We hire out radio-controlled work robots to nurseries, farms and building sites, and want our own base to put under them.
Please design a small rubber-tracked robot chassis with sprung running gear, complete with drives, battery and radio receiver.

1. Quantity: 100 a year.
2. Payload: 100 kg, on our standard frame. It is 520 mm wide, with six M8 holes in two rows 490 mm apart, at 190 mm pitch.
3. With full payload it drives at 4 km/h or more on the level, climbs a 1 in 4 ramp steadily and turns on the spot.
4. Ground pressure: at most 20 kPa with full payload.
5. Size: at most 1,100 mm long, 950 mm wide and 400 mm high. Mass with battery: at most 135 kg.
6. Clearance under the hull on flat ground: 70 mm standing empty, and never under 45 mm, even with the springs bottomed. Each road wheel can rise 25 mm from its empty position.
7. It runs on the endless rubber track that we stock: 130 mm wide, 25 mm thick, 28 links of 78 mm, with one central row of lugs, 25 mm high and 53 mm wide at the root.
8. Supply: 48 V, with a fused outlet for the payload. One hour of steady driving on the level with full payload.
9. An emergency stop on the chassis, and a connection for a second one on the payload. With the power off it holds on the 1 in 4 ramp.
10. It works outdoors in rain and mud, and is hosed down. Electrical units: IP65 or better.
11. Our fitters carry hand tools only. They must be able to set the track's tension with all wheels on, and to change a drive with the track on.
12. Cost: 6,000 euros in parts and labour. We are a sheet-metal and welding shop with a small machine room. Tooling money is 5,000 euros in all, which rules out moulds and dies.

# The design

**What 204 kg asks of each side**

1. *Weight.* I allow 104 kg for the chassis. With payload it weighs 204 kg, or 2.0 kN: 334 N on average on each of six road wheels. For 20 kPa under two 130 mm belts, the contact must be 2,001 / (2 × 130 × 0.020) = 385 mm long. I place the outer road wheels 475 mm apart.
2. *Torque.* A sprocket with ten teeth moves 780 mm of belt per turn, at a radius of 124 mm. I assume a rolling resistance of 0.13 and a grip of 0.7.
   - 1 in 4 ramp: 2,001 × (0.243 + 0.126) = 738 N, or 46 N m a side.
   - Turn on the spot: 0.7 × 2,001 × 0.475 / 4 = 166 N m. Over tracks 710 mm apart that is 234 N a side; with 130 N of rolling it takes 45 N m. On hard ground, where the belts bear only under the wheels, it takes about 55 N m.

**A hull between the belts**

3. *Tub.* The payload's hole rows set a hull 520 mm wide, with 25 mm rims. It is 3 mm S235, bent and welded. A tube frame would still need a floor and walls against mud. Four 10 mm drains empty the open tub, and a deck covers the gearboxes and the control box at its rear.
4. *Side plates.* The front pivot bears 4.5 kN, 75 mm out from its mounting face (decision 7), which pulls about 4 kN on one of its M6 screws. The 3 mm wall gives such a screw three threads. So an 8 mm S355 plate carries each side's running gear, on six welded bosses. Its top edge is cut down in two places to save weight.

**Springs inside the belt's loop**

5. *Arms and shocks.* The height limit leaves no room for springs above the belts, so they stand inside the loop. The middle and rear wheels hang on 164 mm trailing arms with bought coil-over shocks of 29 N/mm. At the steel stop a spring gives 1.3 kN and its wheel about 1.0 kN, three times the wheel's share. A torsion bar across the hull would also do the work, at about 13 mm diameter and 500 mm length. It needs machined ends and anchors and gives no damping, so it loses on cost.
6. *Front rocker.* The front road wheel and the idler share one rocker and one shock of 212 N/mm, which loads the wheel and tensions the belt. A separately sprung idler would need its own 2.3 kN spring and a slide working in mud. The price is that payload slackens the belt: I estimate 1,400 N empty and 840 N laden.
7. *Pivots.* Each arm turns on two bronze bushes on a 16 mm stub pin. The front one is loaded most. On its stop the 4.0 kN spring gives the wheel up to 1.35 kN and the pivot 4.5 kN, which acts 27 mm from the journal's root: 121 N m. Side grip of 0.95 kN, 166 mm from the pivot, adds a couple of 157 N m in another plane, together about 220 N m. At the 15.4 mm root that is 220,000 / 356 = 620 MPa. So the pin is 42CrMo4, with a round undercut hardened together with the journal. Its core yields at about 650 MPa, a margin of 5% before notch and fatigue, so its strength isn't shown.
8. *Track adjuster.* The idler's hub slides 20 mm each way in the rocker's fork. An M10 jack bolt pushes it and an M8 screw clamps it. The bolt's head and the screw lie outside the wheel's rim, within reach of a spanner and a hexagon key.

**Guiding and driving one row of lugs**

9. *Wheels.* Twin discs straddle the lugs. Road discs stand 36 mm from the middle, which lets a lug wander 9.5 mm. There are 20 discs a chassis, in three sizes. Three moulds would break the tooling budget, so I turn them from rod of ultra-high-molecular-weight polyethylene (UHMW-PE). Each axle runs in two sealed 6004 bearings.
10. *Sprocket.* Two 238 mm steel discs carry the belt, and a toothed UHMW-PE ring between them pushes the lugs. With chamfered rims, the discs catch a lug 12 mm off centre, more than the road wheels allow.

**Drives that come out inward**

11. *Gearmotor.* A 750 W, 3,000 rpm servo motor lies along each wall and drives a 30:1 worm gearbox: 2.39 × 30 × 0.72 = 52 N m at 100 rpm, and 100 N m at peak. An in-line motor, brake and planetary gearbox would take about 220 of the 257 mm from wall to middle. The worm unit takes 98 mm and leaves room for the electrics, but wastes more power.
12. *Shaft.* The shaft has its own two 6205 bearings, 57 mm apart, in a housing on the side plate. The gearbox therefore carries torque only, and slides off inward with the track on. The housing reaches into a cup in the sprocket's hub, so the belt pulls only 30.5 mm outside the outer bearing. Two runs at 1,400 N pull 2.8 kN, and that bearing takes 2.8 × 87.5 / 57 = 4.3 kN, or 5.5 kN with 0.8 kN of peak drive, against a static rating of 7.8 kN.
13. *Brake.* A spring-applied 2 N m brake on each motor gives 60 N m at the sprocket, before the worm's friction helps. The ramp needs 30 N m.

**Power, stop and wet**

14. A 48 V, 20 Ah battery feeds both drives through a fuse, isolator and contactor. The stop button on the rear wall drops the contactor and closes the brakes. The payload socket carries fused 48 V and a loop for a second button. The motor leads are clipped to the floor, and no cable crosses a moving joint.

**Making, at 100 a year**

- Tub, walls, deck, battery straps: laser cut and bent.
- Side plates, arm, rocker and bracket plates, sprocket discs: laser cut, then bored or tapped where needed.
- Posts and ribs: sawn box section.
- Bosses, tubes, hubs, axles, pins, shafts, housings, caps: turned. Bearing seats on axles and shafts are ground.
- Each arm's pivot tube and wheel hub are bored in one clamping after welding, so that their axes are parallel.
- Welded parts are powder coated, with seats and threads masked.
- Bought: tracks, motors, brakes, gearboxes, shocks, bearings, seals, electrics.

**Assembly**

1. Clinch studs and nuts into the sheets, weld the tub, coat it and fit the electrics.
2. Build each shaft into its housing, screw this to the side plate, and the plate to the tub. Screw the housing to the wall from inside.
3. Slide the gearmotors on from inside.
4. Fit the carrier rollers. Slide each arm on its pin hanging low, swing it up and bolt its shock. Fit the sprocket cores.
5. Slide the tracks on from the side, then fit the outer discs and caps.
6. Tension the tracks, test the stop circuit and close the deck.

To change a drive, take off the deck, unplug and unclip its leads (the brake's plug is inside the control box) and undo two M8 screws.

**Check against the brief**

1. Quantity: no piece that we make needs a mould or die, but the hours for two chassis a week are still to be worked out.
2. Payload and frame: hole pattern met, 490 by 190 mm; 100 kg to be proved by a load test.
3. Speed: met, 4.7 km/h. Ramp: 46 of 52 N m, and turning 45 to 55 N m, the upper end for short bursts; both to be tested on real ground.
4. Ground pressure: met, 2,001 N over 2 × 475 × 130 mm is 16 kPa on average, or 17 kPa at 119 kg.
5. Size: met, 976 × 840 × 360 mm, and 996 mm long with the idler fully forward. Mass: estimated at 104 kg; the pieces' volumes add up to 119 kg. Both are within 135 kg, to be weighed. At 119 kg the ramp takes 49 of 52 N m, too close to call on an assumed rolling resistance.
6. Clearance: met, 80 mm empty. The floor's front edge is the lowest place: it keeps 51 mm with front and rear on their stops, and 50 mm if the front alone bottoms. Wheel rise: met, 28 mm at the front, which is the least.
7. Stock track: met, the loop takes 28 × 78 = 2,184 mm.
8. Supply and outlet: met, 48 V through a 3.15 A fuse. Endurance: 260 N at 1.3 m/s, through gearbox and motor losses, draws about 550 W from 960 Wh, or 1.7 hours; to be tested.
9. Stop button and connection for a second: met. Stopping with full payload: missed, since in a very hard stop the belt may jump the sprocket's teeth. Holding on the ramp: 60 against 30 N m, or 32 N m at 119 kg. The limit on braking (first weak spot) will cut this margin, so holding is to be tested with the limited brakes.
10. Wet: the bought electrical units are rated IP65 or better. The fuse holder is an IP66 one, since a sealed holder with no stated rating would promise nothing against the hose. The whole is to be hose tested. The pivot bushes have no mud seals yet, and need them or a wear test.
11. Service: met, jack bolt and clamp screw lie outside the rims, and each gearmotor slides 69 mm inward off its shaft.
12. Cost: not costed. Parts and hours must be priced against 6,000 euros, and jigs against 5,000, before release. Bought shocks, laser-cut plates and turned wheels serve it.

Weak spots, of which only the nose-down stance is settled:
- The belt may go briefly slack in a very hard stop with full payload and jump the sprocket's teeth, and the brakes hold only through the belts. Before release the braking torque, with the worm's friction, must be limited to what keeps the belt taut, yet without that friction stay above the ramp's 32 N m, and be tested down the ramp; this lengthens the stop. With that friction the 2 N m brake slips at 92 N m on the sprocket, and one that just holds the ramp would slip at 32 × 92 / 60 = 49 N m. Still to be worked out is how much the laden belt bears as the weight shifts forward, and so whether a smaller brake is enough or the motors must slow the robot first. The model does not have this limit yet.
- The front pivot pin's root is the most stressed place in the arms. Notch and fatigue must be worked out, and the journal thickened if need be; then it has to be load tested.
- The empty hull stands 3 degrees nose down.
- Slopes much steeper than 1 in 4, and turns on the spot on hard ground, are for short bursts only, since the motors then run above their rating. At 119 kg such a turn takes 59 N m. How long the motors bear that must be worked out, and may call for larger ones.

design.py (build123d, millimetres) builds the pieces and their assembly, and ends with product, the parts list, where each made piece names the folder of its shop programs. Its other words: bodies: what moves as one, the first standing still; joins: how the copies of a body hold; joints: a tree, each at 0 in the pose drawn; stops: copies that meet at the end of a range; loops: pins that close a linkage; couples: gears, screws, belts and cables; followers: pushed along until they touch; rolls: how it runs on the floor; springs: their two ends; cables: drawn only; order: each copy with the way it comes from, and how far; show: about six seconds of the product at work; along: threaded on before the wire is fixed; carries: the load of its use; yearly: how many are made in a year; spec: the ratings, loads, sizes and flows of such a product; drives: what moves each axis; tools: tool points with their payload. Part 1 of 3:

FILE: design.py
"""Rubber-tracked robot chassis with sprung running gear.

x runs from the idlers (front) to the sprockets (rear), z is up, and -y is the left side.
"""
import math
from collections import defaultdict
from functools import cache

from build123d import *


def polar(origin, length, angle):
    """The point of a side view that lies so far from origin, at that angle above +x."""
    return origin[0] + length * math.cos(math.radians(angle)), origin[1] + length * math.sin(math.radians(angle))


def shifted(origin, offset, angle=0):
    """origin plus an offset that is turned by angle."""
    return polar(polar(origin, offset[0], angle), offset[1], angle + 90)


def spots(centre, pattern, angle=0):
    return [shifted(centre, p, angle) for p in pattern]


def heading(a, b):
    return math.degrees(math.atan2(b[1] - a[1], b[0] - a[0]))


# ---------------------------------------------------------------- sizes
EDGE = 0.5  # lead-in chamfer of turned pieces
PLATE = 5  # arms, rockers, lugs and sprocket discs
PRESS = 0.02  # interference of bearing seats and keys, which shoulders, circlips and closed keyways hold as well
SLIP, BEARING_FLOAT = 0.01, 0.2  # play of the bearings' outer rings: in their H7 bores, and between lip and circlip
CUT_PLAY = 0.3  # of a tab or tube in a laser-cut opening
PITCH = {3: 0.5, 4: 0.7, 5: 0.8, 6: 1, 8: 1.25, 10: 1.5}
CORE = {5: 4.2, 6: 5, 8: 6.8, 10: 8.5}
CLEAR = {3: 3.2, 4: 4.5, 5: 5.5, 6: 6.6, 8: 9}
END_THREAD, END_THREAD_DEPTH, END_DRILL_DEPTH = 8, 16, 21  # in the ends of axles, pins and shafts

# Hull. Its own frame has z = 0 under the floor; it stands nose down on its springs.
RIDE_HEIGHT, TRIM = 95, 3
SHEET, BEND_R = 3, 3
HULL_HALF, HULL_DEPTH, RIM = 260, 213, 25
NOSE_X, NOSE_Z, FLOOR_X, TAIL_X, TAIL_Z = -398, 128, -294, 433, 162
DECK_X, DECK_FLAT, DECK_LIP = 315, 27, 28
DECK_TOP_SCREW, DECK_LIP_SCREW = (299, HULL_HALF - 15), (70, 145)  # (x, y) and (y, z)
PAYLOAD_XS = (-230, -40, 150)  # holes in the rim for the payload's M8 bolts or for lifting eyes, centred over the road wheels
CLINCH = (11, 4, 8.7, 0.9)  # the deck's self-clinching M6 nuts: body, height, shank, shank length
RIB_XS, RIB_L, RIB_W, RIB_H, RIB_WALL = (-270, 91), 280, 30, 20, 2  # they stiffen the floor and stop the battery
DRAIN_D, DRAINS = 10, [(x, side * y) for x, y in ((FLOOR_X + 14, 200), (TAIL_X - 16, 120)) for side in (-1, 1)]  # at both ends of the floor
INNER_HALF = HULL_HALF - SHEET
BOSS_D, BOSS_L = 28, 12
BOSSES = ((-196, 38), (-137, 133), (-40, 43), (100, 158), (130, 43), (275, 108))
SIDE_T, SIDE_FRONT, SIDE_LOW, SIDE_HIGH, SIDE_KNEE, SIDE_TAIL_R = 8, -212, 23, 178, 200, 56
# To save weight, the top edge steps down behind the rear bracket and dips behind the carrier roller
SIDE_STEP_Z, SIDE_DIP_Z, SIDE_DIP_FROM, SIDE_DIP_TO, SIDE_DIP_FLANK = 132, 140, -115, 10, 25
SIDE_Y = HULL_HALF + BOSS_L
MOUNT_Y = SIDE_Y + SIDE_T  # the face that carries the running gear


def in_hull(x, z):
    return shifted((0, RIDE_HEIGHT), (x, z), TRIM)


# Axes in the hull's frame, (x, z)
DRIVE_AT, CARRIER_AT = (367.5, 65), (-47, 191)
PIVOTS = {"front": (-163, 62), "middle": (-107, 93), "rear": (96, 101)}

# Track
TRACK_Y, TRACK_W, LINKS = 355, 130, 28
BELT, PAD_H, TREAD_H = 11, 5, 14
CORD = 5  # from the running face to the steel cords
PAD_HALF, BLOCK_GAP, BLOCK_WAIST, BLOCK_TAPER, SHOULDER = 30, 3.5, 5, 9, 10
TREAD_RIBS, TREAD_RIB_PITCH, TREAD_RIB_DEPTH = 5, 8.5, 1.5
LUG_H, LUG_BASE, LUG_TIP_R, LUG_FLANK, LUG_W, LUG_TIP_W = 25, 34, 6, 27, 53, 34
FIRST_LUG_X = -170

# Wheels: outside, rim and boss diameters, and the inner face's distance from the track's middle
DISCS = {"Road": (120, 92, 54, 36), "Idler": (164, 132, 60, 34), "Carrier": (104, 76, 54, 29)}
DISC_FACE, BOSS_FACE, WEB_FACE, DISC_EDGE, DISC_COLLAR = 58, 55, 51, 1.5, 26
WHEEL_BEARING = (20, 42, 12, 27)  # 6004-2RS C3: bore, outside, width, inner ring
BEARING_SPAN, AXLE_SHOULDER, AXLE_END = 16, 25, 19.9
AXLE_HALF = BOSS_FACE - 0.3  # the washers pinch the discs by this much, and then seat on the axle
HUB_D, HUB_L, HUB_LIP_D = 50, 52, 37
AXLE_SEAT, HUB_SEAT = WHEEL_BEARING[0] + PRESS / 2, WHEEL_BEARING[1] + SLIP  # k5 and H7
BEARING_FACE = BEARING_SPAN / 2 + WHEEL_BEARING[2]
HUB_CLIP = (44.5, 1.75, 1.85, 4.1)  # DIN 472 42: groove, thickness, groove width, ring width
CAP_WASHER, WASHER = (9, 28, 3), (8.4, 16, 1.6)  # ISO 7094 M8 and ISO 7089 M8
RELIEF_W, RELIEF_DEPTH = 2, 0.3  # beside ground shoulders
ROAD_Z = BELT + TREAD_H + DISCS["Road"][0] / 2

# Arms and rocker
FORK = 36  # between twin plates
ARM_L, ARM_W, ARM_EYE_R, ARM_EAR, EAR_R = 164, 37, 29, (129.5, 17), 12
ARM_GAP = (18, 88)  # between these angles the eye is open, to clear the sprocket's teeth at full bump
ROCKER_L, ROCKER_KNEE, ROCKER_THROAT, ROCKER_WAIST = 120, 34, 120, (62, -28)
SHOCK_HOLE = 8.5
BUSH = (16, 22, 16, 28, 3)  # bore, outside, length, flange, flange thickness
TUBE_D, TUBE_END_D, TUBE_L, TUBE_SEAT, BUSH_PRESS = 32, 27, 47, BUSH[1], 0.04  # s7 in H7
PIN_SPIGOT, PIN_FLANGE, PIN_FLANGE_T, PIN_NECK, PIN_ROOT, PIN_SCREW_R, PIN_END_PLAY = 20, 54, 10, 26, 1.2, 20, 0.5
PIN_JOURNAL = BUSH[0] - 0.04  # f7
PIN_UNDERCUT_R = 1  # the journal's root is a round undercut, which is hardened with it
JOURNAL_L = TUBE_L + 2 * BUSH[4] + PIN_END_PLAY
PIN_L = TRACK_Y - MOUNT_Y + JOURNAL_L / 2
PIN_SCREWS = [polar((0, 0), PIN_SCREW_R, 90 * k) for k in range(4)]
BUMP, DROOP, BUMP_SQUEEZE = 15, -5, 0.25  # degrees at the dampers' steel stops, and the share that the rubber has given by then
IDLER = (-361, 239)  # as it stands, above the ground

# Idler adjuster, measured from the idler's axis. A jack bolt pushes the hub forward in the rocker's fork, and a screw clamps the hub's cheek
# to the outer plate. Bolt head, lock nut and clamp screw lie outside the discs' rims
SLIDE, SLIDE_PLAY, PRONG, PRONG_TIP = 20, 0.5, 12, 28
IDLER_HUB_D, IDLER_CHEEK_T, IDLER_CHEEK_R = 62, 8, 34
CLAMP_AT, CHEEK_TOE_R, CHEEK_HEEL, CHEEK_INSTEP = (42, -89), 12, (8, -76), (24, -66)
BLOCK_AT, BLOCK_T, BLOCK_W, BLOCK_TAB = 72, 10, 26, 12
ROD_D, ROD_L = 10, 80

# Brackets
POST, POST_WALL, POST_R = 25, 3, 6
POST_PILOT, PILOT_PLAY = 4, 0.5  # the post runs through its flange into the side plate, with room for their coats
FLANGE_W, FLANGE_H, FLANGE_T, FLANGE_SCREWS = 36, 66, 8, [(x, y) for x in (-8.5, 8.5) for y in (-24, 24)]
POST_L = TRACK_Y + FORK / 2 - MOUNT_Y + POST_PILOT
LUG_HALF, LUG_EYE, LUG_CHAMFER_X = 18, (32, -7), 14
POSTS = {"front": (-172, 123), "middle": (38, 144), "rear": (165, 136), "carrier": (CARRIER_AT[0], 114)}
LUG_HAND = {"front": -1, "middle": -1, "rear": 1}
CHEEK_H = CARRIER_AT[1] - POSTS["carrier"][1]

# Shocks
EYE_R, EYE_W, EYE_BORE, EYE_PLAY = 9, 9.8, 13, 0.8
# Each eye turns on a spacer, which a pressed-on collar keeps in it. The forks are welded round a setting sleeve
SPACER_D, SPACER_BORE, SPACER_L, SPACER_SEAT, SPACER_PRESS, SPACER_LEAD = 16, 8.2, FORK - 0.3, 12, 0.03, 0.8
SPACER_WAIST = (EYE_W + EYE_PLAY) / 2
DAMPERS = {"Tension": (15.6, 12, 6), "Shock": (22, 17, 8), "Rear": (22, 17, 8)}  # body, bore, rod
DAMPER_TOP, DAMPER_END, DAMPER_GUIDE, ROD_SHOULDER = 10, 60, 3.5, 2
PISTON_T, SEAT_D, SEAT_Z, SEAT_SPIGOT = 4, 34, 15, 2.5
COLLAR_D, COLLAR_T, COLLAR_AT = 34, 6, {"Tension": 23, "Shock": 20, "Rear": 20}
# Springs of preset chrome-silicon wire: outside diameter, width and height of the wire, coils. The rocker's is an ISO 10243 heavy 32 x 64,
# which may be squeezed by 19.2 mm. At their stops it is squeezed by 19, and the others bear 880 MPa of the 1040 allowed
COILS = {"Tension": (31, 7.1, 5.4, 7), "Shock": (34, 4.8, 4.8, 9.5), "Rear": (34, 4.8, 4.8, 9.5)}
# As it stands they press with 1270, 440 and 520 N. That leaves 1400 N in the track when empty and 840 N with 100 kg;
# laden, its slack run keeps 490 N in a turn on the spot and 340 N down 20 degrees
SPRING_RATE, SPRING_FREE = {"Tension": 212, "Shock": 29, "Rear": 29}, {"Tension": 64, "Shock": 93, "Rear": 96}
TENSION_SHOCK_L, TENSION_SHOCK_ANGLE = 96, 188

# Sprocket and drive
TEETH, SPROCKET_D, TOOTH_TIP_D, SPROCKET_GAP = 10, 238, 228, 55
RIM_LEAD = 1.5  # with it the discs catch a lug that runs 12 mm off centre; the road wheels allow 10
TOOTH_R, TOOTH_THREAD, SINK_D = 99, 5, 11.4  # one ISO 10642 M5 through each tooth
LUG_PLAY, TOOTH_EDGE, SPROCKET_PLAY = 3, 4, 0.4
WINDOW_D, WINDOW_R = 32, 72  # lightening holes in the inner disc
SPOOL_D, SPOOL_FLANGE, SPOOL_BARREL, SPOOL_PILOT, SPOOL_SCREW_R, SPOOL_RECESS = 108, 12, 44, 50, 35, (32, 10)
END_WASHER_D = SPOOL_RECESS[0] - 1  # the recess centres it
# The bearing housing reaches into a cup in the hub, so that the track pulls close to the outer bearing
CUP_D, CUP_WALL, CUP_WEB, CUP_GAP, CUP_PILOT, CUP_SCREW_R = 65, 5, 8, 2, 70, 45
SPOOL_HALF = SPROCKET_GAP / 2 + PLATE
SPOOL_SCREWS, CUP_SCREWS = ([polar((0, 0), r, 90 * k) for k in range(4)] for r in (SPOOL_SCREW_R, CUP_SCREW_R))
INNER_DISC_THREAD, CAP_THREAD = 8, 6
TOOTH_SPOTS = [polar((0, 0), TOOTH_R, 360 / TEETH * k) for k in range(TEETH)]
CAP_D, CAP_TOP_D, CAP_T, CAP_RIM, CAP_RECESS, CAP_FLOOR = 140, 124, 8, 3, 92, 4
DRIVE_BEARING = (25, 52, 15, 33.6)  # 6205-2RS C3
SHAFT_SEAT, HOUSING_SEAT = DRIVE_BEARING[0] + PRESS / 2, DRIVE_BEARING[1] + SLIP  # k5 and H7
DRIVE_CLIP = (55, 2, 2.15, 4.7)  # DIN 472 52
SEAL = (30, 47, 7)  # DIN 3760 AS
HOUSING_IN, HOUSING_OUT, HOUSING_SPIGOT, HOUSING_FLANGE, HOUSING_BARREL = HULL_HALF - 7, TRACK_Y - 15, 60, 112, 62
HOUSING_SCREWS = [polar((0, 0), 42, 90 * k + 45) for k in range(4)]
WALL_SCREWS = [polar((0, 0), 44, 90 * k) for k in range(4)]
GASKET_T, GASKET_SQUEEZED, HOUSING_LAND = 1, 0.8, 96  # the wall screws clamp the land, and the gasket lies round it
SEALING_WASHER = (6.7, 11, 1)
INNER_BEARING_Y, OUTER_BEARING_Y = HULL_HALF, HOUSING_OUT - 23
BEARING_STOP_Y = OUTER_BEARING_Y + DRIVE_BEARING[2]
CUP_FLOOR_Y = HOUSING_OUT + CUP_GAP
SLEEVE_L = CUP_FLOOR_Y - BEARING_STOP_Y
SHAFT_IN, SHAFT_STEP, SHAFT_SHOULDER, SHAFT_SLIP = 190, HULL_HALF - 4, 31, 0.03
SHAFT_OUT = TRACK_Y + SPOOL_HALF - SPOOL_RECESS[1] - 0.5
# DIN 6885 keys: width, height, length, depth in the shaft, depth in the hub
HUB_KEY, GEAR_KEY, MOTOR_KEY = (8, 7, 32, 4, 3.3), (8, 7, 45, 4, 3.3), (6, 6, 25, 3.5, 2.8)
HUB_KEY_Y, GEAR_KEY_Y = CUP_FLOOR_Y + HUB_KEY[2] / 2 + 0.5, SHAFT_IN + 28

# Size 50 worm gearbox, 80 mm servo motor and brake
GEAR_RATIO, GEAR_CENTRES, GEAR_BORE, GEAR_HUB = 30, 50, 25, 40
GEAR_W, GEAR_LOW, GEAR_HIGH, GEAR_HALF, GEAR_FACE, GEAR_SPIGOT, GEAR_SPIGOT_END = 120, 60, 84, 42.5, 43.5, 70, 46
GEAR_INPUT, GEAR_NECK, GEAR_FLANGE, GEAR_FACE_D, GEAR_TAPPED, WORM_D, WORM_WHEEL_D = 70, 64, 10, 100, 14, 30, 69
GEAR_SCREWS = [polar((0, 0), 42.5, 90 * k + 45) for k in range(4)]
COVER_SCREWS, COVER_SINK = spots((0, 0), GEAR_SCREWS, 25), 6.3
MOTOR_W, MOTOR_L, MOTOR_CORNER, MOTOR_FLANGE, MOTOR_PILOT, MOTOR_SHAFT, MOTOR_SHAFT_L = 80, 92, 14, 8, 70, 19, 35
MOTOR_SEAM, MOTOR_KEY_Z, MOTOR_SCREWS = 68, 19, [polar((0, 0), 45, 90 * k + 45) for k in range(4)]
BRAKE_L, BRAKE_BORE, BRAKE_DISC, BRAKE_SCREWS = 30, 12, 56, [polar((0, 0), 34, 90 * k) for k in range(4)]  # on the motor's tail
POWER_GLAND, ENCODER_GLAND, BRAKE_GLAND, GLAND_L = 53, 80, 15, 12
# The gearbox is screwed to a ring with two ears, and these are screwed to bosses of the wall from inside the tub
RING_D, RING_T, RING_RECESS, RING_EAR_W, RING_SINK_D, RING_RELIEF_D, RING_ANGLE = 110, 8, 3, 26, 18.2, 12.5, 135
RING_EARS = [polar((0, 0), 100, side * 62) for side in (-1, 1)]
RING_SCREWS, RING_RELIEFS = (spots((0, 0), pattern, -RING_ANGLE) for pattern in (GEAR_SCREWS, WALL_SCREWS))
EAR_BOSSES = spots(DRIVE_AT, RING_EARS, RING_ANGLE)
GEAR_Y = INNER_HALF - RING_T - GEAR_FACE

# Electrics on the floor, (x, y), and in the end walls, (y, z). They leave each gearmotor room to slide off its shaft
BATTERY, BATTERY_X, BATTERY_POLE = (330, 150, 70), sum(RIB_XS) / 2, (40, 45)
STRAP_XS, STRAP_W, STRAP_FOOT, STRAP_SCREW_Y = (-190, 10), 25, 27, 95
PAD_L, PAD_T, PAD_SQUEEZED, BATTERY_PLAY = 130, 3, 2, 0.5
FLOOR_STUDS = {5: 15, 4: 12}  # thread: length
CONTROLLER, CONTROLLER_AT, CONTROLLER_POLE = (140, 110, 32), (192, 0), (-45, 25)
CONTROLLER_SCREWS = [(x, y) for x in (-77, 77) for y in (-45, 45)]
FUSE_AT, FUSE_POLE, FUSE_SCREWS = (150, -148), 15, [(-34, 0), (34, 0)]
CONTACTOR_AT, CONTACTOR_H, CONTACTOR_POLE, CONTACTOR_SCREWS = (150, -98), 45, 13, [(-33, 0), (33, 0)]
RECEIVER_AT, RECEIVER_SCREWS, RECEIVER_PORT = (160, 105), [(0, -21), (0, 21)], (27, 7, 9)
# The stop board lies in a sealed box. Each lead has its own gland, in line with its plug: (x, side)
BOX, BOX_AT, BOX_WALL, BOX_BOSS, BOX_POST, BOX_FEET = (94, 130, 45), (337, 0), 3, 4, 12, [(-53.5, 0), (53.5, 0)]
LID_H, LID_SINK, LID_TAPPED, LID_SCREWS = 12, 5, 12, [(x, y) for x in (-41, 41) for y in (-59, 59)]
BOX_GLAND_Z, BOX_GLAND_L, BOX_GLAND_FLATS, BOX_GLAND_BORE = 32, 16, 15, 7
BOX_GLANDS = {"left brake": (-27, -1), "coil": (-9, -1), "supply": (9, -1), "payload": (27, -1),
              "right brake": (-27, 1), "controller": (-9, 1), "receiver": (9, 1), "stop": (27, 1)}
BOARD, BOARD_Z, BOARD_TAPPED = (80, 90, 1.6), BOX_WALL + BOX_BOSS, 5.5
BOARD_SCREWS = [(x, y) for x in (-35, 35) for y in (-40, 40)]
BOARD_PLUGS = {name: (x, side * 30) for name, (x, side) in BOX_GLANDS.items()}
BOARD_PEG_D, BOARD_PEGS = 1.4, [shifted(BOARD_PLUGS[name], at) for name, at in (("supply", (3.5, -3.4)), ("payload", (7.4, -3.4)), ("stop", (-5.5, 3.4)))]
STOP_AT, STOP_HOLE = (25, 104), 22.3
ISOLATOR_AT, ISOLATOR_HOLE, ISOLATOR_L, ISOLATOR_TAPPED, ISOLATOR_SCREWS = (-40, 104), 22.3, 30, 15, [(-20, 0), (20, 0)]
CHARGE_AT, PAYLOAD_AT, TAIL_AERIAL_AT, NOSE_AERIAL_AT = (0, 68), (-45, 68), (72, 112), (-100, 170)
PANEL_THREAD, PANEL_PITCH, PANEL_NECK, PANEL_NUT = 16, 1.5, 14, (20, 5)  # of sockets and aerials
MOTOR_LEAD, ENCODER_LEAD, AERIAL_LEAD, CLIP_Y, CLIP_SCREW, CLIP_WALL = 9, 5, 3, 115, 12, 1.5
AERIAL_CLIPS = [(x, 156) for x in (60, -100, -260)]
MOTOR_X = DRIVE_AT[0] - GEAR_INPUT

# ---------------------------------------------------------------- places worked out from the sizes
PIVOT = {name: in_hull(*at) for name, at in PIVOTS.items()}
ARM_ANGLE = {name: -math.degrees(math.asin((PIVOT[name][1] - ROAD_Z) / ARM_L)) for name in ("middle", "rear")}
ARM_ANGLE["front"] = 180 + math.degrees(math.asin((PIVOT["front"][1] - ROAD_Z) / ROCKER_L))
WHEEL = {name: polar(PIVOT[name], ROCKER_L if name == "front" else ARM_L, angle) for name, angle in ARM_ANGLE.items()}
SPROCKET, CARRIER = in_hull(*DRIVE_AT), in_hull(*CARRIER_AT)
FIXED_EYE = {name: in_hull(POSTS[name][0] + hand * LUG_EYE[0], POSTS[name][1] + LUG_EYE[1]) for name, hand in LUG_HAND.items()}
MOVING_EYE = {name: shifted(PIVOT[name], ARM_EAR, ARM_ANGLE[name]) for name in ("middle", "rear")}
MOVING_EYE["front"] = polar(FIXED_EYE["front"], TENSION_SHOCK_L, TENSION_SHOCK_ANGLE)


def shock_length(name, swing=0):
    """Between the eyes, with the arm so many degrees up from where it stands."""
    pivot, eye = PIVOT[name], MOVING_EYE[name]
    return math.dist(FIXED_EYE[name], polar(pivot, math.dist(pivot, eye), heading(pivot, eye) + (-swing if name == "front" else swing)))


def swing_at(name, length):
    """The arm's angle at which its shock has that length."""
    a, b = math.dist(PIVOT[name], FIXED_EYE[name]), math.dist(PIVOT[name], MOVING_EYE[name])
    now, then = (math.degrees(math.acos((a * a + b * b - c * c) / (2 * a * b))) for c in (shock_length(name), length))
    return now - then


SHOCK_KIND = {"front": "Tension", "middle": "Shock", "rear": "Rear"}
SHOCK_SHORT = {kind: shock_length(name, BUMP) for name, kind in SHOCK_KIND.items()}
SHOCK_LONG = {"Tension": shock_length("front", DROOP), **dict.fromkeys(("Shock", "Rear"), shock_length("middle", DROOP))}
SPRING_FITTED = {kind: round(shock_length(name) - COLLAR_AT[kind] - SEAT_Z, 2) for name, kind in SHOCK_KIND.items()}

# The track's running face lies on these circles, in the order in which it passes them.
ROUTE = [(WHEEL["front"], DISCS["Road"][0] / 2), (WHEEL["rear"], DISCS["Road"][0] / 2), (SPROCKET, SPROCKET_D / 2),
         (CARRIER, DISCS["Carrier"][0] / 2), (IDLER, DISCS["Idler"][0] / 2)]


def track_legs():
    """Each straight run with the bend after it: centres, radii, heading, length, and the angle of wrap."""
    runs = [(a, ra, b, rb, heading(a, b) + math.degrees(math.asin((ra - rb) / math.dist(a, b))), math.sqrt(math.dist(a, b) ** 2 - (ra - rb) ** 2))
            for (a, ra), (b, rb) in zip(ROUTE, ROUTE[1:] + ROUTE[:1])]
    return [(*run, (after[4] - run[4]) % 360) for run, after in zip(runs, runs[1:] + runs[:1])]


LEGS = track_legs()
TRACK_L = sum(length + math.radians(wrap) * (rb + CORD) for *_, rb, _, length, wrap in LEGS)
LINK = TRACK_L / LINKS  # 78
LUG_STATIONS = [FIRST_LUG_X - WHEEL["front"][0] + k * LINK for k in range(LINKS)]


def on_track(station, height=0):
    """Point and heading so far along the cords, and so high above the running face."""
    station %= TRACK_L
    for a, ra, b, rb, way, length, wrap in LEGS:
        if station <= length:
            return shifted(a, (station, -ra - height), way), way
        station -= length
        turned = math.degrees(station / (rb + CORD))
        if turned <= wrap:
            return polar(b, rb + height, way + turned - 90), way + turned
        station -= math.radians(wrap) * (rb + CORD)


# A sprocket tooth stands midway between two lugs.
SPROCKET_ANGLE = on_track(LUG_STATIONS[11] + LINK / 2)[1] - 90

# ---------------------------------------------------------------- features that several pieces use
UP = (Align.CENTER, Align.CENTER, Align.MIN)
DOWN = (Align.CENTER, Align.CENTER, Align.MAX)


def half_section(outside, inside=(), edge=EDGE):
    """Sketch of a turned piece from steps (diameter, z from, z to), with its outer corners chamfered."""
    inside = inside or [(0, outside[0][1], outside[-1][2])]
    corners = [Vector(d / 2, z) for d, *span in outside for z in span] + [Vector(d / 2, z) for d, *span in inside for z in span][::-1]
    points = []
    for a, b, c in zip(corners[-1:] + corners, corners, corners[1:] + corners[:1]):
        room = min((a - b).length, (c - b).length)
        if b.X > 0 and room > 2 * edge and (b - a).cross(c - b).Z > 0:
            points += [b + (a - b).normalized() * edge, b + (c - b).normalized() * edge]
        else:
            points.append(b)
    with BuildSketch(Plane.XZ) as section:
        Polygon(*[(p.X, p.Y) for p in points], align=None)
    return section.sketch


def band(inner, outer, z0, z1):
    """Sketch of a ring's section, for grooves and recesses."""
    return half_section([(outer, z0, z1)], [(inner, z0, z1)], edge=outer)


def tapped_hole(d=END_THREAD, depth=END_THREAD_DEPTH, drilled=END_DRILL_DEPTH):
    """The room of a blind tapped hole that goes down from z = 0."""
    with BuildPart() as room:
        Cylinder(d / 2, depth, align=DOWN)
        Cylinder(CORE[d] / 2, drilled, align=DOWN)
    return room.part


def bent_section(corners, plane):
    """Sketch of a bent sheet, one face of which runs through the corners, with the metal on their left."""
    points = [Vector(*c) for c in corners]
    ways = [(b - a).normalized() for a, b in zip(points, points[1:])]
    lefts = [Vector(-w.Y, w.X) for w in ways]
    mitres = [lefts[0], *[(a + b) / (1 + a.dot(b)) for a, b in zip(lefts, lefts[1:])], lefts[-1]]
    backs = [p + m * SHEET for p, m in zip(points, mitres)]
    with BuildSketch(plane) as section:
        Polygon(*[(p.X, p.Y) for p in points + backs[::-1]], align=None)
        for k, (a, b) in enumerate(zip(ways, ways[1:]), 1):
            outer, inner = (points[k], backs[k]) if a.cross(b).Z > 0 else (backs[k], points[k])
            fillet(section.vertices().sort_by_distance(inner)[0], BEND_R)
            fillet(section.vertices().sort_by_distance(outer)[0], BEND_R + SHEET)
    return section.sketch


def tube_section(w, h, wall, r):
    with BuildSketch() as section:
        RectangleRounded(w, h, r)
        RectangleRounded(w - 2 * wall, h - 2 * wall, r - wall, mode=Mode.SUBTRACT)
    return section.sketch


def post_opening(play=CUT_PLAY):
    with BuildSketch() as opening:
        RectangleRounded(POST + play, POST + play, POST_R - 1)
    return opening.sketch


# ---------------------------------------------------------------- hull
TUB_LINE = [(NOSE_X + RIM, HULL_DEPTH), (NOSE_X, HULL_DEPTH), (NOSE_X, NOSE_Z), (FLOOR_X, 0), (TAIL_X, 0), (TAIL_X, TAIL_Z - BEND_R)]
DECK_LINE = [(DECK_X - DECK_FLAT, HULL_DEPTH), (DECK_X, HULL_DEPTH), (TAIL_X, TAIL_Z), (TAIL_X, TAIL_Z - DECK_LIP)]
STRAP_HALF, STRAP_H = BATTERY[1] / 2 + BATTERY_PLAY, BATTERY[2] + PAD_SQUEEZED
STRAP_LINE = [(-STRAP_HALF - SHEET - STRAP_FOOT, 0), (-STRAP_HALF, 0), (-STRAP_HALF, STRAP_H),
              (STRAP_HALF, STRAP_H), (STRAP_HALF, 0), (STRAP_HALF + SHEET + STRAP_FOOT, 0)]
# Cable, the clip's angle, and its places
CLIPS = {"Power clip": (MOTOR_LEAD, 0, [(MOTOR_X - POWER_GLAND, side * CLIP_Y) for side in (-1, 1)]),
         "Signal clip": (ENCODER_LEAD, 0, [(MOTOR_X - ENCODER_GLAND, side * CLIP_Y) for side in (-1, 1)]),
         "Aerial clip": (AERIAL_LEAD, 90, AERIAL_CLIPS)}
STUD_SPOTS = {
    5: [*[(x, side * STRAP_SCREW_Y) for x in STRAP_XS for side in (-1, 1)],
        *spots(CONTROLLER_AT, CONTROLLER_SCREWS), *spots(FUSE_AT, FUSE_SCREWS), *spots(CONTACTOR_AT, CONTACTOR_SCREWS)],
    4: [*spots(RECEIVER_AT, RECEIVER_SCREWS), *spots(BOX_AT, BOX_FEET),
        *[polar(at, CLIP_SCREW, angle) for _, angle, places in CLIPS.values() for at in places]]}
FLOOR_HOLES = {**STUD_SPOTS, DRAIN_D: DRAINS}
TAIL_NUTS = [(side * DECK_LIP_SCREW[0], DECK_LIP_SCREW[1]) for side in (-1, 1)]
PANEL_HOLE = PANEL_THREAD + CUT_PLAY
TAIL_HOLES = [(STOP_AT, STOP_HOLE), (ISOLATOR_AT, ISOLATOR_HOLE), *[(at, CLEAR[5]) for at in spots(ISOLATOR_AT, ISOLATOR_SCREWS)],
              *[(at, PANEL_HOLE) for at in (CHARGE_AT, PAYLOAD_AT, TAIL_AERIAL_AT)]]
RIM_HOLES = [(DECK_TOP_SCREW[0], CLINCH[2]), *[(x, CLEAR[8]) for x in PAYLOAD_XS]]
RIM_FROM, RIM_TO = NOSE_X + RIM + SHEET, DECK_X - SHEET
RELIEF_Z = HULL_DEPTH - BEND_R - 2 * SHEET


@cache
def make_tub():
    with BuildPart() as tub:
        extrude(bent_section(TUB_LINE, Plane.XZ), amount=INNER_HALF, both=True)
        for d, places in FLOOR_HOLES.items():
            with Locations(*places):
                Cylinder(d / 2, SHEET, align=UP, mode=Mode.SUBTRACT)
        with BuildSketch(Plane.YZ.offset(TAIL_X)):
            for at, d in TAIL_HOLES + [(at, CLINCH[2]) for at in TAIL_NUTS]:
                with Locations(at):
                    Circle(d / 2)
        extrude(amount=-SHEET, mode=Mode.SUBTRACT)
        with Locations(Plane((NOSE_X, *NOSE_AERIAL_AT), z_dir=(1, 0, 0))):
            Cylinder(PANEL_HOLE / 2, SHEET, align=UP, mode=Mode.SUBTRACT)
    return tub.part


@cache
def wall_face():
    """The flat part of a side wall, up to where the rim's bend begins."""
    bend_z = HULL_DEPTH - BEND_R - SHEET
    with BuildSketch() as face:
        Polygon(*TUB_LINE[:-1], (TAIL_X, TAIL_Z), (DECK_X, HULL_DEPTH), align=None)
        for corner in (*TUB_LINE[1:-1], (TAIL_X, TAIL_Z)):
            fillet(face.vertices().sort_by_distance(corner)[0], BEND_R + SHEET)
        with Locations((RIM_FROM - SHEET, bend_z)):
            Rectangle(RIM_TO - RIM_FROM + 2 * SHEET, RIM, align=Align.MIN, mode=Mode.SUBTRACT)
        with Locations((RIM_FROM - SHEET / 2, bend_z), (RIM_TO + SHEET / 2, bend_z)):
            SlotOverall(2 * (bend_z - RELIEF_Z), SHEET, rotation=90, mode=Mode.SUBTRACT)  # bend reliefs
        with Locations(DRIVE_AT):
            Circle(HOUSING_SPIGOT / 2 + 0.5, mode=Mode.SUBTRACT)
            with Locations(*WALL_SCREWS):
                Circle(CLEAR[6] / 2, mode=Mode.SUBTRACT)
        with Locations(*EAR_BOSSES):
            Circle(CLEAR[8] / 2, mode=Mode.SUBTRACT)
    return face.sketch


@cache
def make_right_wall():
    rim_line = [(HULL_HALF, RELIEF_Z - SHEET), (HULL_HALF, HULL_DEPTH), (HULL_HALF - RIM, HULL_DEPTH)]
    with BuildPart() as wall:
        extrude(Plane.XZ.offset(-HULL_HALF) * wall_face(), amount=SHEET, dir=(0, -1, 0))
        extrude(bent_section(rim_line, Plane.YZ.offset(RIM_FROM)), amount=RIM_TO - RIM_FROM, dir=(1, 0, 0))
        for x, d in RIM_HOLES:
            with Locations((x, DECK_TOP_SCREW[1], HULL_DEPTH)):
                Cylinder(d / 2, SHEET, align=DOWN, mode=Mode.SUBTRACT)
    return wall.part


@cache
def make_left_wall():
    with BuildPart() as wall:
        add(make_right_wall())
        mirror(about=Plane.XZ, mode=Mode.REPLACE)
    return wall.part


@cache
def make_deck():
    with BuildPart() as deck:
        extrude(bent_section(DECK_LINE, Plane.XZ), amount=HULL_HALF, both=True)
        with Locations(*[(DECK_TOP_SCREW[0], side * DECK_TOP_SCREW[1], HULL_DEPTH) for side in (-1, 1)]):
            Cylinder(CLEAR[6] / 2, SHEET, align=UP, mode=Mode.SUBTRACT)
        with BuildSketch(Plane.YZ.offset(TAIL_X)):
            with Locations(*TAIL_NUTS):
                Circle(CLEAR[6] / 2)
        extrude(amount=SHEET, mode=Mode.SUBTRACT)
    return deck.part


@cache
def make_cross_rib():
    with BuildPart() as rib:
        extrude(tube_section(RIB_W, RIB_H, RIB_WALL, 2 * RIB_WALL), amount=RIB_L / 2, both=True)
    return rib.part


@cache
def make_side_boss():
    with BuildPart() as boss:
        revolve(half_section([(BOSS_D, 0, BOSS_L)]), Axis.Z)
        Hole(8 / 2)  # M8
    return boss.part


SIDE_THREADS = ([at for pivot in PIVOTS.values() for at in spots(pivot, PIN_SCREWS)]
                + [at for name, post in POSTS.items() for at in spots(post, FLANGE_SCREWS, 90 * (name == "carrier"))])


@cache
def side_plate_face():
    """Outline and clearance holes of the plate that carries one side's running gear."""
    dip = [(SIDE_DIP_TO, SIDE_HIGH), (SIDE_DIP_TO - SIDE_DIP_FLANK, SIDE_DIP_Z), (SIDE_DIP_FROM + SIDE_DIP_FLANK, SIDE_DIP_Z), (SIDE_DIP_FROM, SIDE_HIGH)]
    with BuildSketch() as face:
        Polygon((SIDE_FRONT, SIDE_LOW), (DRIVE_AT[0], SIDE_LOW), polar(DRIVE_AT, SIDE_TAIL_R - 2, 70),
                (SIDE_KNEE, SIDE_STEP_Z), (SIDE_KNEE, SIDE_HIGH), *dip, (SIDE_FRONT, SIDE_HIGH), align=None)
        fillet(face.vertices().filter_by_position(Axis.X, SIDE_FRONT, SIDE_KNEE), 20)
        with Locations(DRIVE_AT):
            Circle(SIDE_TAIL_R)
        with Locations(*BOSSES, *spots(DRIVE_AT, HOUSING_SCREWS)):
            Circle(CLEAR[8] / 2, mode=Mode.SUBTRACT)
        with Locations(*POSTS.values()):
            add(post_opening(PILOT_PLAY), mode=Mode.SUBTRACT)
    return face.sketch


@cache
def make_side_plate():
    with BuildPart() as plate:
        extrude(side_plate_face(), amount=SIDE_T)
        for places, d in ((SIDE_THREADS, 6), (PIVOTS.values(), PIN_SPIGOT), ([DRIVE_AT], HOUSING_BARREL)):
            with Locations(*places):
                Hole(d / 2)
    return plate.part


@cache
def make_battery_strap():
    with BuildPart() as strap:
        extrude(bent_section(STRAP_LINE, Plane.YZ), amount=STRAP_W / 2, both=True)
        with Locations((0, -STRAP_SCREW_Y), (0, STRAP_SCREW_Y)):
            Hole(CLEAR[5] / 2)
    return strap.part


@cache
def make_strap_pad():
    with BuildPart() as pad:
        Box(STRAP_W, PAD_L, PAD_T, align=DOWN)
    return pad.part


# ---------------------------------------------------------------- brackets
@cache
def make_post():
    with BuildPart() as post:
        extrude(tube_section(POST, POST, POST_WALL, POST_R), amount=POST_L)
    return post.part


@cache
def make_post_flange():
    with BuildPart() as flange:
        with BuildSketch():
            RectangleRounded(FLANGE_W, FLANGE_H, 6)
            add(post_opening(), mode=Mode.SUBTRACT)
            with Locations(*FLANGE_SCREWS):
                Circle(CLEAR[6] / 2, mode=Mode.SUBTRACT)
        extrude(amount=FLANGE_T)
    return flange.part


@cache
def make_shock_lug(inner):
    """The post passes through the inner lug; the outer one closes its end."""
    nose_r = LUG_HALF + LUG_EYE[1]
    with BuildPart() as lug:
        with BuildSketch() as face:
            with BuildLine():
                nose = CenterArc(LUG_EYE, nose_r, -90, 135)
                Polyline(nose @ 1, (LUG_CHAMFER_X, LUG_HALF), (-LUG_HALF, LUG_HALF), (-LUG_HALF, -LUG_HALF), nose @ 0)
            make_face()
            fillet(face.vertices().filter_by_position(Axis.X, -LUG_HALF, LUG_CHAMFER_X), 2)
            with Locations(LUG_EYE):
                Circle(SHOCK_HOLE / 2, mode=Mode.SUBTRACT)
            if inner:
                add(post_opening(), mode=Mode.SUBTRACT)
        extrude(amount=PLATE)
    return lug.part


@cache
def make_carrier_cheek(inner):
    """Stands on a post; the carrier roller's hub lies in its saddle."""
    with BuildPart() as cheek:
        with BuildSketch() as face:
            with Locations((0, -LUG_HALF)):
                Rectangle(2 * LUG_HALF, LUG_HALF + CHEEK_H - HUB_D * 0.4, align=(Align.CENTER, Align.MIN))
            fillet(face.vertices().group_by(Axis.Y)[0], 4)
            with Locations((0, CHEEK_H)):
                Circle(HUB_D / 2 + 0.05, mode=Mode.SUBTRACT)
            if inner:
                add(post_opening(), mode=Mode.SUBTRACT)
        extrude(amount=PLATE)
    return cheek.part


# ---------------------------------------------------------------- arms
@cache
def make_pivot_pin():
    neck_end, undercut = PIN_L - JOURNAL_L, PIN_JOURNAL / 2 - RELIEF_DEPTH + PIN_UNDERCUT_R
    with BuildPart() as pin:
        revolve(half_section([(PIN_SPIGOT - 0.05, 1 - SIDE_T, 0), (PIN_FLANGE, 0, PIN_FLANGE_T),
                              (PIN_NECK, PIN_FLANGE_T, neck_end), (PIN_JOURNAL, neck_end, PIN_L)]), Axis.Z)
        with Locations((0, 0, PIN_FLANGE_T)):
            Cone(PIN_NECK / 2 + PIN_ROOT, PIN_NECK / 2, PIN_ROOT, align=UP)
        with Locations((0, 0, neck_end + PIN_UNDERCUT_R)):
            Cylinder(undercut, PIN_UNDERCUT_R, align=DOWN)
            Torus(undercut, PIN_UNDERCUT_R, mode=Mode.SUBTRACT)
        with Locations(*PIN_SCREWS):
            Hole(CLEAR[6] / 2)
        with Locations((0, 0, PIN_L)):
            add(tapped_hole(), mode=Mode.SUBTRACT)
    return pin.part


@cache
def make_pivot_tube():
    half = TUBE_L / 2
    with BuildPart() as tube:
        revolve(half_section([(TUBE_END_D, -half, -FORK / 2), (TUBE_D, -FORK / 2, FORK / 2), (TUBE_END_D, FORK / 2, half)],
                             [(TUBE_SEAT, -half, half)]), Axis.Z)
    return tube.part


@cache
def make_arm_plate():
    with BuildPart() as plate:
        with BuildSketch() as face:
            with Locations((ARM_L / 2, 0)):
                SlotCenterToCenter(ARM_L, ARM_W)
            with Locations((ARM_L, 0)):
                Circle(ARM_EYE_R)
            with BuildLine():
                ear = CenterArc(ARM_EAR, EAR_R, 90, 180)
                Polyline(ear @ 1, (ARM_L, 0), (ARM_L, ARM_EYE_R), ear @ 0)
            make_face()
            for corner in ((ARM_EAR[0] - EAR_R, ARM_W / 2), (ARM_L - ARM_EYE_R, -ARM_W / 2)):
                fillet(face.vertices().sort_by_distance(corner)[0], 5)
            for at, d in (((0, 0), TUBE_END_D + CUT_PLAY), ((ARM_L, 0), HUB_D + CUT_PLAY), (ARM_EAR, SHOCK_HOLE)):
                with Locations(at):
                    Circle(d / 2, mode=Mode.SUBTRACT)
            Polygon((ARM_L, 0), *[polar((ARM_L, 0), HUB_D, angle) for angle in ARM_GAP], align=None, mode=Mode.SUBTRACT)
        extrude(amount=PLATE)
    return plate.part


@cache
def make_rocker_plate():
    """Carries the front road wheel, and the idler in its fork. Drawn as it stands, about its pivot."""
    wheel, idler, eye = ((x - PIVOT["front"][0], z - PIVOT["front"][1]) for x, z in (WHEEL["front"], IDLER, MOVING_EYE["front"]))
    slot, back = HUB_D + SLIDE_PLAY, BLOCK_AT + BLOCK_T
    throat, knee, half = (-ROCKER_THROAT, ARM_W / 2), (-ROCKER_KNEE, -ARM_W / 2), slot / 2 + PRONG
    head = spots(idler, [ROCKER_WAIST, (back, -BLOCK_W / 2 - 2), (back, BLOCK_W / 2 + 2), (2 * SLIDE, half), (-PRONG_TIP, half), (-PRONG_TIP, -half)])
    with BuildPart() as plate:
        with BuildSketch() as face:
            with BuildLine():
                boss = CenterArc((0, 0), ARM_W / 2, -90, 180)
                foot = CenterArc(wheel, ARM_EYE_R, 225, 100)
                Polyline(boss @ 1, throat, *head, foot @ 0)
                Polyline(foot @ 1, knee, boss @ 0)
            make_face()
            for corner in (throat, knee, *head):
                fillet(face.vertices().sort_by_distance(corner)[0], 6)
            with Locations(idler):
                SlotCenterToCenter(2 * SLIDE + 1, slot, mode=Mode.SUBTRACT)
                with Locations((back, 0)):
                    Rectangle(2 * BLOCK_T, BLOCK_TAB + CUT_PLAY, mode=Mode.SUBTRACT)
                with Locations(CLAMP_AT):
                    SlotOverall(2 * SLIDE + 8, CLEAR[8], mode=Mode.SUBTRACT)  # its ends stop the M8 clamp screw
            for corner in spots(idler, [(-PRONG_TIP, side * slot / 2) for side in (-1, 1)]):
                fillet(face.vertices().sort_by_distance(corner)[0], 3)
            for at, d in (((0, 0), TUBE_END_D + CUT_PLAY), (wheel, HUB_D + CUT_PLAY), (eye, SHOCK_HOLE)):
                with Locations(at):
                    Circle(d / 2, mode=Mode.SUBTRACT)
        extrude(amount=PLATE)
    return plate.part


def tension_block_face():
    with BuildSketch() as face:
        Rectangle(BLOCK_W, FORK)
        Rectangle(BLOCK_TAB, FORK + 2 * PLATE - 2)
    return face.sketch


@cache
def make_tension_block():
    with BuildPart() as block:
        extrude(tension_block_face(), amount=BLOCK_T)
        Hole(ROD_D / 2)  # M10 for the jack bolt
    return block.part


@cache
def idler_cheek_face():
    with BuildSketch() as face:
        with BuildLine():
            eye = CenterArc((0, 0), IDLER_CHEEK_R, -40, 250)
            toe = CenterArc(CLAMP_AT, CHEEK_TOE_R, 230, 185)
            Polyline(eye @ 1, CHEEK_HEEL, toe @ 0)
            Polyline(toe @ 1, CHEEK_INSTEP, eye @ 0)
        make_face()
        for corner in (CHEEK_HEEL, CHEEK_INSTEP, eye @ 0):
            fillet(face.vertices().sort_by_distance(corner)[0], 10)
        Circle((HUB_D + CUT_PLAY) / 2, mode=Mode.SUBTRACT)
    return face.sketch


@cache
def make_idler_cheek():
    """Welded on the idler's hub. Clamped flat to the rocker, it holds the idler square."""
    with BuildPart() as cheek:
        extrude(idler_cheek_face(), amount=IDLER_CHEEK_T)
        with Locations(CLAMP_AT):
            Hole(8 / 2)  # M8
    return cheek.part


# ---------------------------------------------------------------- wheels, drawn about the track's middle plane
HUB_BORES = [(HUB_LIP_D, -HUB_L / 2, -BEARING_FACE), (HUB_SEAT, -BEARING_FACE, HUB_L / 2)]
HUB_GROOVE = (HUB_CLIP[0], BEARING_FACE + BEARING_FLOAT, BEARING_FACE + BEARING_FLOAT + HUB_CLIP[2])


@cache
def make_wheel_hub():
    with BuildPart() as hub:
        revolve(half_section([(HUB_D, -HUB_L / 2, HUB_L / 2)], HUB_BORES), Axis.Z)
        revolve(band(HUB_LIP_D, *HUB_GROOVE), Axis.Z, mode=Mode.SUBTRACT)
    return hub.part


@cache
def make_idler_hub():
    inner, outer = SLIDE_PLAY - FORK / 2, FORK / 2 - IDLER_CHEEK_T
    with BuildPart() as hub:
        revolve(half_section([(HUB_D, -HUB_L / 2, inner), (IDLER_HUB_D, inner, outer), (HUB_D, outer, HUB_L / 2)], HUB_BORES), Axis.Z)
        revolve(band(HUB_LIP_D, *HUB_GROOVE), Axis.Z, mode=Mode.SUBTRACT)
    return hub.part


@cache
def make_wheel_axle():
    seat, shoulder = AXLE_SEAT, BEARING_SPAN / 2
    with BuildPart() as axle:
        revolve(half_section([(AXLE_END, -AXLE_HALF, -BEARING_FACE), (seat, -BEARING_FACE, -shoulder), (AXLE_SHOULDER, -shoulder, shoulder),
                              (seat, shoulder, BEARING_FACE), (AXLE_END, BEARING_FACE, AXLE_HALF)]), Axis.Z)
        for z in (shoulder, -shoulder - RELIEF_W):
            revolve(band(seat - 2 * RELIEF_DEPTH, AXLE_SHOULDER, z, z + RELIEF_W), Axis.Z, mode=Mode.SUBTRACT)
        with Locations(Plane.XY.offset(AXLE_HALF), -Plane.XY.offset(-AXLE_HALF)):
            add(tapped_hole(), mode=Mode.SUBTRACT)
    return axle.part


@cache
def make_disc(kind):
    """One half of a twin wheel, in black UHMW-PE. Its collar bears on the bearing's inner ring."""
    outside, rim, boss, back = DISCS[kind]
    with BuildPart() as disc:
        revolve(half_section([(DISC_COLLAR, BEARING_FACE, back), (outside, back, DISC_FACE)], [(WHEEL_BEARING[0], BEARING_FACE, DISC_FACE)]), Axis.Z)
        revolve(half_section([(outside, back, DISC_FACE)], edge=DISC_EDGE) + band(1, DISC_COLLAR + 1, 0, back), Axis.Z, mode=Mode.INTERSECT)
        with Locations((0, 0, BOSS_FACE)):
            Cylinder(rim / 2, DISC_FACE, align=UP, mode=Mode.SUBTRACT)
        revolve(band(boss, rim, WEB_FACE, DISC_FACE), Axis.Z, mode=Mode.SUBTRACT)
        fillet(disc.edges().filter_by(GeomType.CIRCLE).filter_by_position(Axis.Z, WEB_FACE - 0.1, WEB_FACE + 0.1), DISC_EDGE)
    return disc.part


# ---------------------------------------------------------------- sprocket and drive; the shaft's z is the distance from the chassis' middle
def keyway(key, shaft, z):
    """Sketch of a closed keyway's floor, on the +x side of a shaft along z."""
    with BuildSketch(Plane((shaft / 2 - key[3], 0, z), (0, 0, 1), (1, 0, 0))) as floor:
        SlotOverall(key[2], key[0] - PRESS)
    return floor.sketch


def keyed_bore(key, shaft, plane=Plane.XY):
    with BuildSketch(plane) as bore:
        Circle(shaft / 2)
        Rectangle(shaft / 2 + key[4], key[0], align=(Align.MIN, Align.CENTER))
    return bore.sketch


def sprocket_face(inner):
    pilot, places, d = (CUP_PILOT, CUP_SCREWS, INNER_DISC_THREAD) if inner else (SPOOL_PILOT, SPOOL_SCREWS, CAP_THREAD)
    with BuildSketch() as face:
        Circle(SPROCKET_D / 2)
        Circle((pilot + CUT_PLAY) / 2, mode=Mode.SUBTRACT)
        with Locations(*places):
            Circle(CLEAR[d] / 2, mode=Mode.SUBTRACT)
        if inner:
            with PolarLocations(WINDOW_R, TEETH, 180 / TEETH):
                Circle(WINDOW_D / 2, mode=Mode.SUBTRACT)
    return face.sketch


@cache
def make_sprocket_disc(inner):
    """Carries the track and guides its lugs. The teeth's screws pass through the outer disc into the inner one."""
    with BuildPart() as disc:
        extrude(sprocket_face(inner), amount=PLATE)
        chamfer(disc.faces().sort_by(Axis.Z)[0].outer_wire().edges(), RIM_LEAD)
        with Locations(*[(x, y, PLATE) for x, y in TOOTH_SPOTS]):
            if inner:
                Hole(TOOTH_THREAD / 2)  # M5
            else:
                CounterSinkHole(CLEAR[TOOTH_THREAD] / 2, SINK_D / 2, counter_sink_angle=90)
    return disc.part


@cache
def make_sprocket():
    """The toothed ring between the discs, in black UHMW-PE. Each gap is a lug's outline with play all round."""
    with BuildSketch() as gap:
        with BuildLine():
            root = CenterArc((SPROCKET_D / 2 - LUG_H + LUG_TIP_R, 0), LUG_TIP_R + LUG_PLAY, 90 + LUG_FLANK, 180 - 2 * LUG_FLANK)
            Polyline(root @ 1, root @ 1 + (root % 1) * LUG_BASE, root @ 0 - (root % 0) * LUG_BASE, root @ 0)
        make_face()
    with BuildPart() as sprocket:
        with BuildSketch() as face:
            Circle(TOOTH_TIP_D / 2)
            with PolarLocations(0, TEETH, 180 / TEETH):
                add(gap.sketch, mode=Mode.SUBTRACT)
            fillet(face.vertices().sort_by_distance((0, 0))[-2 * TEETH:], TOOTH_EDGE)
            Circle((SPOOL_D + SPROCKET_PLAY) / 2, mode=Mode.SUBTRACT)
        extrude(amount=SPROCKET_GAP)
        with Locations(*TOOTH_SPOTS):
            Hole(CLEAR[TOOTH_THREAD] / 2)
    return sprocket.part


CUP_FLOOR, SPOOL_WAIST = CUP_FLOOR_Y - TRACK_Y, SPROCKET_GAP / 2 - SPOOL_FLANGE
SPOOL_GROOVES = [(CUP_D + 2 * CUP_WALL, -SPOOL_WAIST, CUP_FLOOR + CUP_WEB), (SPOOL_BARREL, CUP_FLOOR + CUP_WEB, SPOOL_WAIST)]

@cache
def make_sprocket_hub():
    """A spool about the track's middle plane, cupped on its inner side; the shaft's end washer lies in its recess."""
    face, floor = SPROCKET_GAP / 2, SPOOL_HALF - SPOOL_RECESS[1]
    with BuildPart() as hub:
        revolve(half_section([(CUP_PILOT, -SPOOL_HALF, -face), (SPOOL_D, -face, face), (SPOOL_PILOT, face, SPOOL_HALF - 0.5)],
                             [(CUP_D, -SPOOL_HALF, CUP_FLOOR), (DRIVE_BEARING[0], CUP_FLOOR, floor), (SPOOL_RECESS[0], floor, SPOOL_HALF - 0.5)]), Axis.Z)
        for d, *span in SPOOL_GROOVES:
            revolve(band(d, SPOOL_D + 1, *span), Axis.Z, mode=Mode.SUBTRACT)
        extrude(keyed_bore(HUB_KEY, DRIVE_BEARING[0]), amount=SPOOL_HALF, both=True, mode=Mode.SUBTRACT)
        with Locations(*CUP_SCREWS):
            Cylinder(INNER_DISC_THREAD / 2, face, align=DOWN, mode=Mode.SUBTRACT)
        with Locations(*SPOOL_SCREWS):
            Cylinder(CAP_THREAD / 2, face, align=UP, mode=Mode.SUBTRACT)
    return hub.part


@cache
def make_end_washer():
    """Spans the shaft's end, and clamps hub, sleeve and bearing against the shaft's shoulder."""
    with BuildPart() as washer:
        Cylinder(END_WASHER_D / 2, PLATE, align=UP)
        Hole(CLEAR[END_THREAD] / 2)
    return washer.part


@cache
def make_sprocket_cap():
    with BuildPart() as cap:
        with BuildSketch(Plane.XZ):
            Polygon((0, 0), (CAP_D / 2, 0), (CAP_D / 2, CAP_RIM), (CAP_TOP_D / 2, CAP_T), (0, CAP_T), align=None)
        revolve(axis=Axis.Z)
        with Locations((0, 0, CAP_FLOOR)):
            Cylinder(CAP_RECESS / 2, CAP_T, align=UP, mode=Mode.SUBTRACT)
        fillet(cap.edges().filter_by_position(Axis.Z, CAP_FLOOR - 0.1, CAP_FLOOR + 0.1), DISC_EDGE)
        with Locations(*SPOOL_SCREWS):
            Hole(CLEAR[CAP_THREAD] / 2)
    return cap.part


@cache
def make_drive_shaft():
    seat, shoulder = SHAFT_SEAT, INNER_BEARING_Y + DRIVE_BEARING[2]
    with BuildPart() as shaft:
        revolve(half_section([(GEAR_BORE - SHAFT_SLIP, SHAFT_IN, SHAFT_STEP), (seat, SHAFT_STEP, shoulder), (SHAFT_SHOULDER, shoulder, OUTER_BEARING_Y),
                              (seat, OUTER_BEARING_Y, BEARING_STOP_Y), (DRIVE_BEARING[0] - SHAFT_SLIP, BEARING_STOP_Y, SHAFT_OUT)]), Axis.Z)
        for z in (shoulder - RELIEF_W, OUTER_BEARING_Y):
            revolve(band(seat - 2 * RELIEF_DEPTH, SHAFT_SHOULDER, z, z + RELIEF_W), Axis.Z, mode=Mode.SUBTRACT)
        extrude(keyway(HUB_KEY, DRIVE_BEARING[0], HUB_KEY_Y), amount=seat, mode=Mode.SUBTRACT)
        extrude(keyway(GEAR_KEY, GEAR_BORE, GEAR_KEY_Y), amount=seat, mode=Mode.SUBTRACT)
        with Locations((0, 0, SHAFT_OUT)):
            add(tapped_hole(), mode=Mode.SUBTRACT)
    return shaft.part


@cache
def make_seal_sleeve():
    with BuildPart() as sleeve:
        revolve(half_section([(SEAL[0], 0, SLEEVE_L)], [(DRIVE_BEARING[0], 0, SLEEVE_L)], edge=0.8), Axis.Z)
    return sleeve.part


HOUSING_GROOVE = (DRIVE_CLIP[0], INNER_BEARING_Y - BEARING_FLOAT - DRIVE_CLIP[2], INNER_BEARING_Y - BEARING_FLOAT)
HOUSING_BACK = HULL_HALF + GASKET_SQUEEZED


@cache
def make_bearing_housing():
    with BuildPart() as housing:
        revolve(half_section([(HOUSING_SPIGOT - 0.05, HOUSING_IN, HULL_HALF), (HOUSING_LAND, HULL_HALF, HOUSING_BACK),
                              (HOUSING_FLANGE, HOUSING_BACK, SIDE_Y), (HOUSING_BARREL - 0.05, SIDE_Y, HOUSING_OUT)],
                             [(HOUSING_SEAT, HOUSING_IN, BEARING_STOP_Y), (SEAL[1], BEARING_STOP_Y, HOUSING_OUT)]), Axis.Z)
        revolve(band(SEAL[1], *HOUSING_GROOVE), Axis.Z, mode=Mode.SUBTRACT)
        for places, d in ((HOUSING_SCREWS, 8), (WALL_SCREWS, 6)):
            with Locations(*[(x, y, SIDE_Y) for x, y in places]):
                Hole(d / 2)
    return housing.part


@cache
def make_gasket():
    with BuildPart() as gasket:
        with BuildSketch():
            Circle(HOUSING_FLANGE / 2 - 1)
            Circle(HOUSING_LAND / 2 + 0.5, mode=Mode.SUBTRACT)
        extrude(amount=GASKET_T)
    return gasket.part


@cache
def gearbox_ring_face():
    with BuildSketch() as face:
        Circle(RING_D / 2)
        for x, y in RING_EARS:
            with Locations((x / 2, y / 2)):
                SlotCenterToCenter(math.hypot(x, y), RING_EAR_W, rotation=heading((0, 0), (x, y)))
        fillet([v for v in face.vertices() if abs(v.Y) > 1 and math.hypot(v.X, v.Y) < RING_D / 2 + 1], 15)
        with Locations(*RING_EARS):
            Circle(CLEAR[8] / 2, mode=Mode.SUBTRACT)
    return face.sketch


@cache
def make_gearbox_ring():
    """Centres the gearbox's spigot on the housing's, and leads its torque and heat into the wall, which lies on z = 0."""
    with BuildPart() as ring:
        extrude(gearbox_ring_face(), amount=RING_T)
        with Locations((0, 0, RING_T)):
            CounterBoreHole(HOUSING_SPIGOT / 2, GEAR_SPIGOT / 2, RING_RECESS)
        with Locations(*[Plane(at, z_dir=(0, 0, -1)) for at in RING_SCREWS]):
            CounterSinkHole(CLEAR[8] / 2, RING_SINK_D / 2, counter_sink_angle=90)
        with Locations(*RING_RELIEFS):
            Hole(RING_RELIEF_D / 2)  # room for the wall screws' heads
    return ring.part


# ---------------------------------------------------------------- shocks: z runs along the damper, y through the eyes
@cache
def make_spring(kind):
    """As fitted between seat and collar, with its ends ground flat."""
    length, (outside, wide, high, turns) = SPRING_FITTED[kind], COILS[kind]
    with BuildPart() as spring:
        with BuildLine() as coils:
            path = Helix(length / turns, length, (outside - wide) / 2)
        with BuildSketch(Plane(path @ 0, (1, 0, 0), path % 0)):
            if wide == high:
                Circle(wide / 2)
            else:
                RectangleRounded(wide, high, high / 3)
        sweep(path=coils.line, is_frenet=True)
        split(bisect_by=Plane.XY, keep=Keep.TOP)
        split(bisect_by=Plane.XY.offset(length), keep=Keep.BOTTOM)
    return spring.part


@cache
def make_eye_spacer():
    half = SPACER_L / 2
    with BuildPart() as spacer:
        revolve(half_section([(SPACER_D, -half, -SPACER_WAIST), (EYE_BORE - 0.06, -SPACER_WAIST, SPACER_WAIST), (SPACER_SEAT + SPACER_PRESS, SPACER_WAIST, half)],
                             [(SPACER_BORE, -half, half)], edge=0.3), Axis.Z)
        revolve(half_section([(SPACER_D, -half, half)], edge=SPACER_LEAD), Axis.Z, mode=Mode.INTERSECT)
    return spacer.part


@cache
def make_eye_collar():
    half = SPACER_L / 2
    with BuildPart() as collar:
        revolve(half_section([(SPACER_D, SPACER_WAIST, half)], [(SPACER_SEAT, SPACER_WAIST, half)], edge=0.1), Axis.Z)
        revolve(half_section([(SPACER_D, SPACER_WAIST, half)], edge=SPACER_LEAD), Axis.Z, mode=Mode.INTERSECT)
    return collar.part


@cache
def make_damper_body(kind):
    (outside, bore, rod), collar = DAMPERS[kind], COLLAR_AT[kind]
    with BuildPart() as body:
        revolve(half_section([(outside, -DAMPER_END, -collar), (COLLAR_D, -collar, COLLAR_T - collar), (outside, COLLAR_T - collar, -DAMPER_TOP)]), Axis.Z)
        with Locations((0, 0, COLLAR_T - collar)):
            with PolarLocations(COLLAR_D / 2, 6):
                Box(4, 4, COLLAR_T, mode=Mode.SUBTRACT)  # the preload collar's notches for a hook spanner
        Box(2 * EYE_R - 4, EYE_W, DAMPER_TOP, align=DOWN)
        with Locations(Plane.XZ):
            Cylinder(EYE_R, EYE_W)
            Hole(EYE_BORE / 2)
        revolve(half_section([(rod + 0.1, -DAMPER_END, DAMPER_GUIDE - DAMPER_END), (bore, DAMPER_GUIDE - DAMPER_END, -DAMPER_TOP - 2)], edge=outside),
                Axis.Z, mode=Mode.SUBTRACT)
    return body.part
